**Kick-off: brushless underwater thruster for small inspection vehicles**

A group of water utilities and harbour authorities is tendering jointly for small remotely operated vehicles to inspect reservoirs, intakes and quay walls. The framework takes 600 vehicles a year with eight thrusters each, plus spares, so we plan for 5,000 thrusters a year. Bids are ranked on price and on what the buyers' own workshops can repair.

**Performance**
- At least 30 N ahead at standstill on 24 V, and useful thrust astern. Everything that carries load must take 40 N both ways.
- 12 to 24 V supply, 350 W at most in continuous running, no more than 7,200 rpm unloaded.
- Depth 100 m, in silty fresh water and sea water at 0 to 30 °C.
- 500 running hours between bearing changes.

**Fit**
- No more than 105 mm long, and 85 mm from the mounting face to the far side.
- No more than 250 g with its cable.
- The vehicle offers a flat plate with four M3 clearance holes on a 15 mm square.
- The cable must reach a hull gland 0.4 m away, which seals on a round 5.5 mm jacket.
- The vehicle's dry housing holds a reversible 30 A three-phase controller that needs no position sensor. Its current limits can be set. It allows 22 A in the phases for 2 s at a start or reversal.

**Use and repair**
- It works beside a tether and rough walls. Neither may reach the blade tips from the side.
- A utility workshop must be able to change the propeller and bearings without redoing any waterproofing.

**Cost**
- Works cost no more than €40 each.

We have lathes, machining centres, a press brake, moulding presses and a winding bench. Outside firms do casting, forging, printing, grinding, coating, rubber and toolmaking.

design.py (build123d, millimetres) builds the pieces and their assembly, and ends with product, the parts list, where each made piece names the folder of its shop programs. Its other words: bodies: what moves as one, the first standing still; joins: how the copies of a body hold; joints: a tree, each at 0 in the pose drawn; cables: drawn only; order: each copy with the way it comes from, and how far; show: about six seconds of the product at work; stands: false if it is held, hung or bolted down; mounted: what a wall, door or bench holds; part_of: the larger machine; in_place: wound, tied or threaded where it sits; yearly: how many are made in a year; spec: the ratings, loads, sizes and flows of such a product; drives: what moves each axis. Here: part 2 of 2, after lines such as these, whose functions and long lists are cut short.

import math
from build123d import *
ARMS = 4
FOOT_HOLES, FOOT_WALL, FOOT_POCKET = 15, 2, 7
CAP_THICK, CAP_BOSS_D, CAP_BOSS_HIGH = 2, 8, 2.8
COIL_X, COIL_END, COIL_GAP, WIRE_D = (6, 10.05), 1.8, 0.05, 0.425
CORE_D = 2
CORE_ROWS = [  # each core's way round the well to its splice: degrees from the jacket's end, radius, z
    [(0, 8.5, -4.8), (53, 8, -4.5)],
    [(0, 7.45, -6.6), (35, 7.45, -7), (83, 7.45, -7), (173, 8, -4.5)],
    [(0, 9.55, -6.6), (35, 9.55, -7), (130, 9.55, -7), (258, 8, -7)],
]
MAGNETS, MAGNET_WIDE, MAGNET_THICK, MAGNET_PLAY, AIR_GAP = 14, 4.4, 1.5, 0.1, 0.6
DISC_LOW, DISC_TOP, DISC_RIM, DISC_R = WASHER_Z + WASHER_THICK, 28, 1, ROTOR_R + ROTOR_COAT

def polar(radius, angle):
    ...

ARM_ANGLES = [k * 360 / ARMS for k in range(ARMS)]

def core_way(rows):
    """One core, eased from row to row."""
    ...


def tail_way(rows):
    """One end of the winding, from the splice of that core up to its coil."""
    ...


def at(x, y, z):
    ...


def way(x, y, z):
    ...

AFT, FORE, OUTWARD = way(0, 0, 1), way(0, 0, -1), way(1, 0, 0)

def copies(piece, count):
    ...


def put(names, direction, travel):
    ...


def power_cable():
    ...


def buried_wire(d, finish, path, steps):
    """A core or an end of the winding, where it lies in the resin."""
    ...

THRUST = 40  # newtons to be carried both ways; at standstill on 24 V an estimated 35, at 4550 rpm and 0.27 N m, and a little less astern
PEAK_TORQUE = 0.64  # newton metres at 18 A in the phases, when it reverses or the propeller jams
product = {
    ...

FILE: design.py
    # The speed is that without load on 24 V; the rated torque holds under water only.
    "drives": [{"joint": "propeller", "by": ["Stator winding-1", "Rotor ring-1"], "rated": 0.3, "peak": PEAK_TORQUE, "speed": 5850 * 6, "brake": False}],
    # Supply: 12 to 24 V as three phases from a reversible 30 A sensorless controller in the vehicle, which also holds the fuse and
    # the main switch. It is set to 18 A in the phases for 1 s at most (start, reversal), then to 7.7 A (0.3 N m),
    # and to cut out 0.5 s after a stall. Winding: 0.77 ohm between two cores; full thrust takes 7 A and 177 W. Wire and resin bear 180 C.
    # Plug (30 A), polyurethane cable of 3 x 16 AWG, three splices and the winding's own three ends, all in the stator's resin.
    # There is no brake, encoder or sensor.
    "cables": [
        power_cable(),
        *[buried_wire(CORE_D, f"{colour} rubber", core_way(rows), 2 * len(rows)) for rows, colour in zip(CORE_ROWS, ("blue", "green", "white"))],
        *[buried_wire(WIRE_D, "copper", tail_way(rows), 8) for rows in CORE_ROWS],
    ],
    "order": [
        {"group": "shaft", "steps": [{"put": ["Shaft-1"]}, put("Thrust washer-1", AFT, 10)]},
        {"group": "rotor", "steps": [
            {"put": ["Rotor disc-1"]},
            put("Rotor ring-1", FORE, 12),
            put(copies("Magnet", MAGNETS), FORE, 24),
            {"put": ["Rotor potting-1"], "in_place": "poured"},
            put("@shaft", FORE, 35),
            put("Shaft clip-1", way(-1, 0, 0), 6),
        ]},
        {"group": "stator", "steps": [{"put": ["Stator core-1"]}, {"put": ["Stator winding-1"], "in_place": "wound"}]},
        {"group": "duct", "steps": [
            {"put": ["Duct-1"]},
            put(copies("Foot insert", 4), OUTWARD, 8),
            put("Tail cone-1", AFT, 6),
            put("Cone screw-1", FORE, 56),
        ]},
        {"put": ["Motor base-1"]},
        put(copies("Splice", 3), AFT, 35),  # made on the bench, and laid in the well with the cable as the stator is lowered
        put("@stator", AFT, 28),
        {"put": ["Stator potting-1"], "in_place": "poured"},
        put("Bush-1", AFT, 10),
        put("Bush-2", FORE, 10),  # both are then reamed in line
        put("Motor mount-1", FORE, 40),
        put(copies("Motor screw", 4), FORE, 18),
        # Rotor and bushes come out again for service with the motor in its mount
        put("@rotor", AFT, 52),
        put("Collar-1", FORE, 9),
        put("Set screw-1", OUTWARD, 15),
        put("Nose cone-1", FORE, 8),
        put(copies("Nose screw", 2), FORE, 25),
        put("Propeller-1", AFT, 35),
        put(copies("Propeller screw", 2), AFT, 10),
        put("@duct", AFT, 35),
        *[put(name, way(*polar(1, angle), 0), 12) for name, angle in zip(copies("Duct screw", ARMS), ARM_ANGLES)],
        put("Plug-1", [-1, 0, 0], 10),  # soldered on, for the dry side, once the cable is through the hull's gland
    ],
    "show": [
        {"move": {"propeller": 180}, "seconds": 1},
        {"move": {"propeller": 1260}, "seconds": 2.5, "steady": True},
        {"move": {"propeller": 0}, "seconds": 2.5},
    ],
    "stands": False,
    "mounted": ["Duct-1"],
    "part_of": "underwater vehicle",
    "spec": {
        "grams": 225,
        "volts": 24, "watts": 350, "rpm": 5850, "depth_m": 100,
        "mates": [["Duct-1", f"holes {FOOT_HOLES}"]],
        "loads": [
            *[{"on": "Propeller-1", "newtons": THRUST, "way": direction, "at": at(0, 0, DISC_TOP + CAP_THICK)} for direction in (FORE, AFT)],
            {"joint": "propeller", "newton_metres": PEAK_TORQUE},
        ],
    },
}
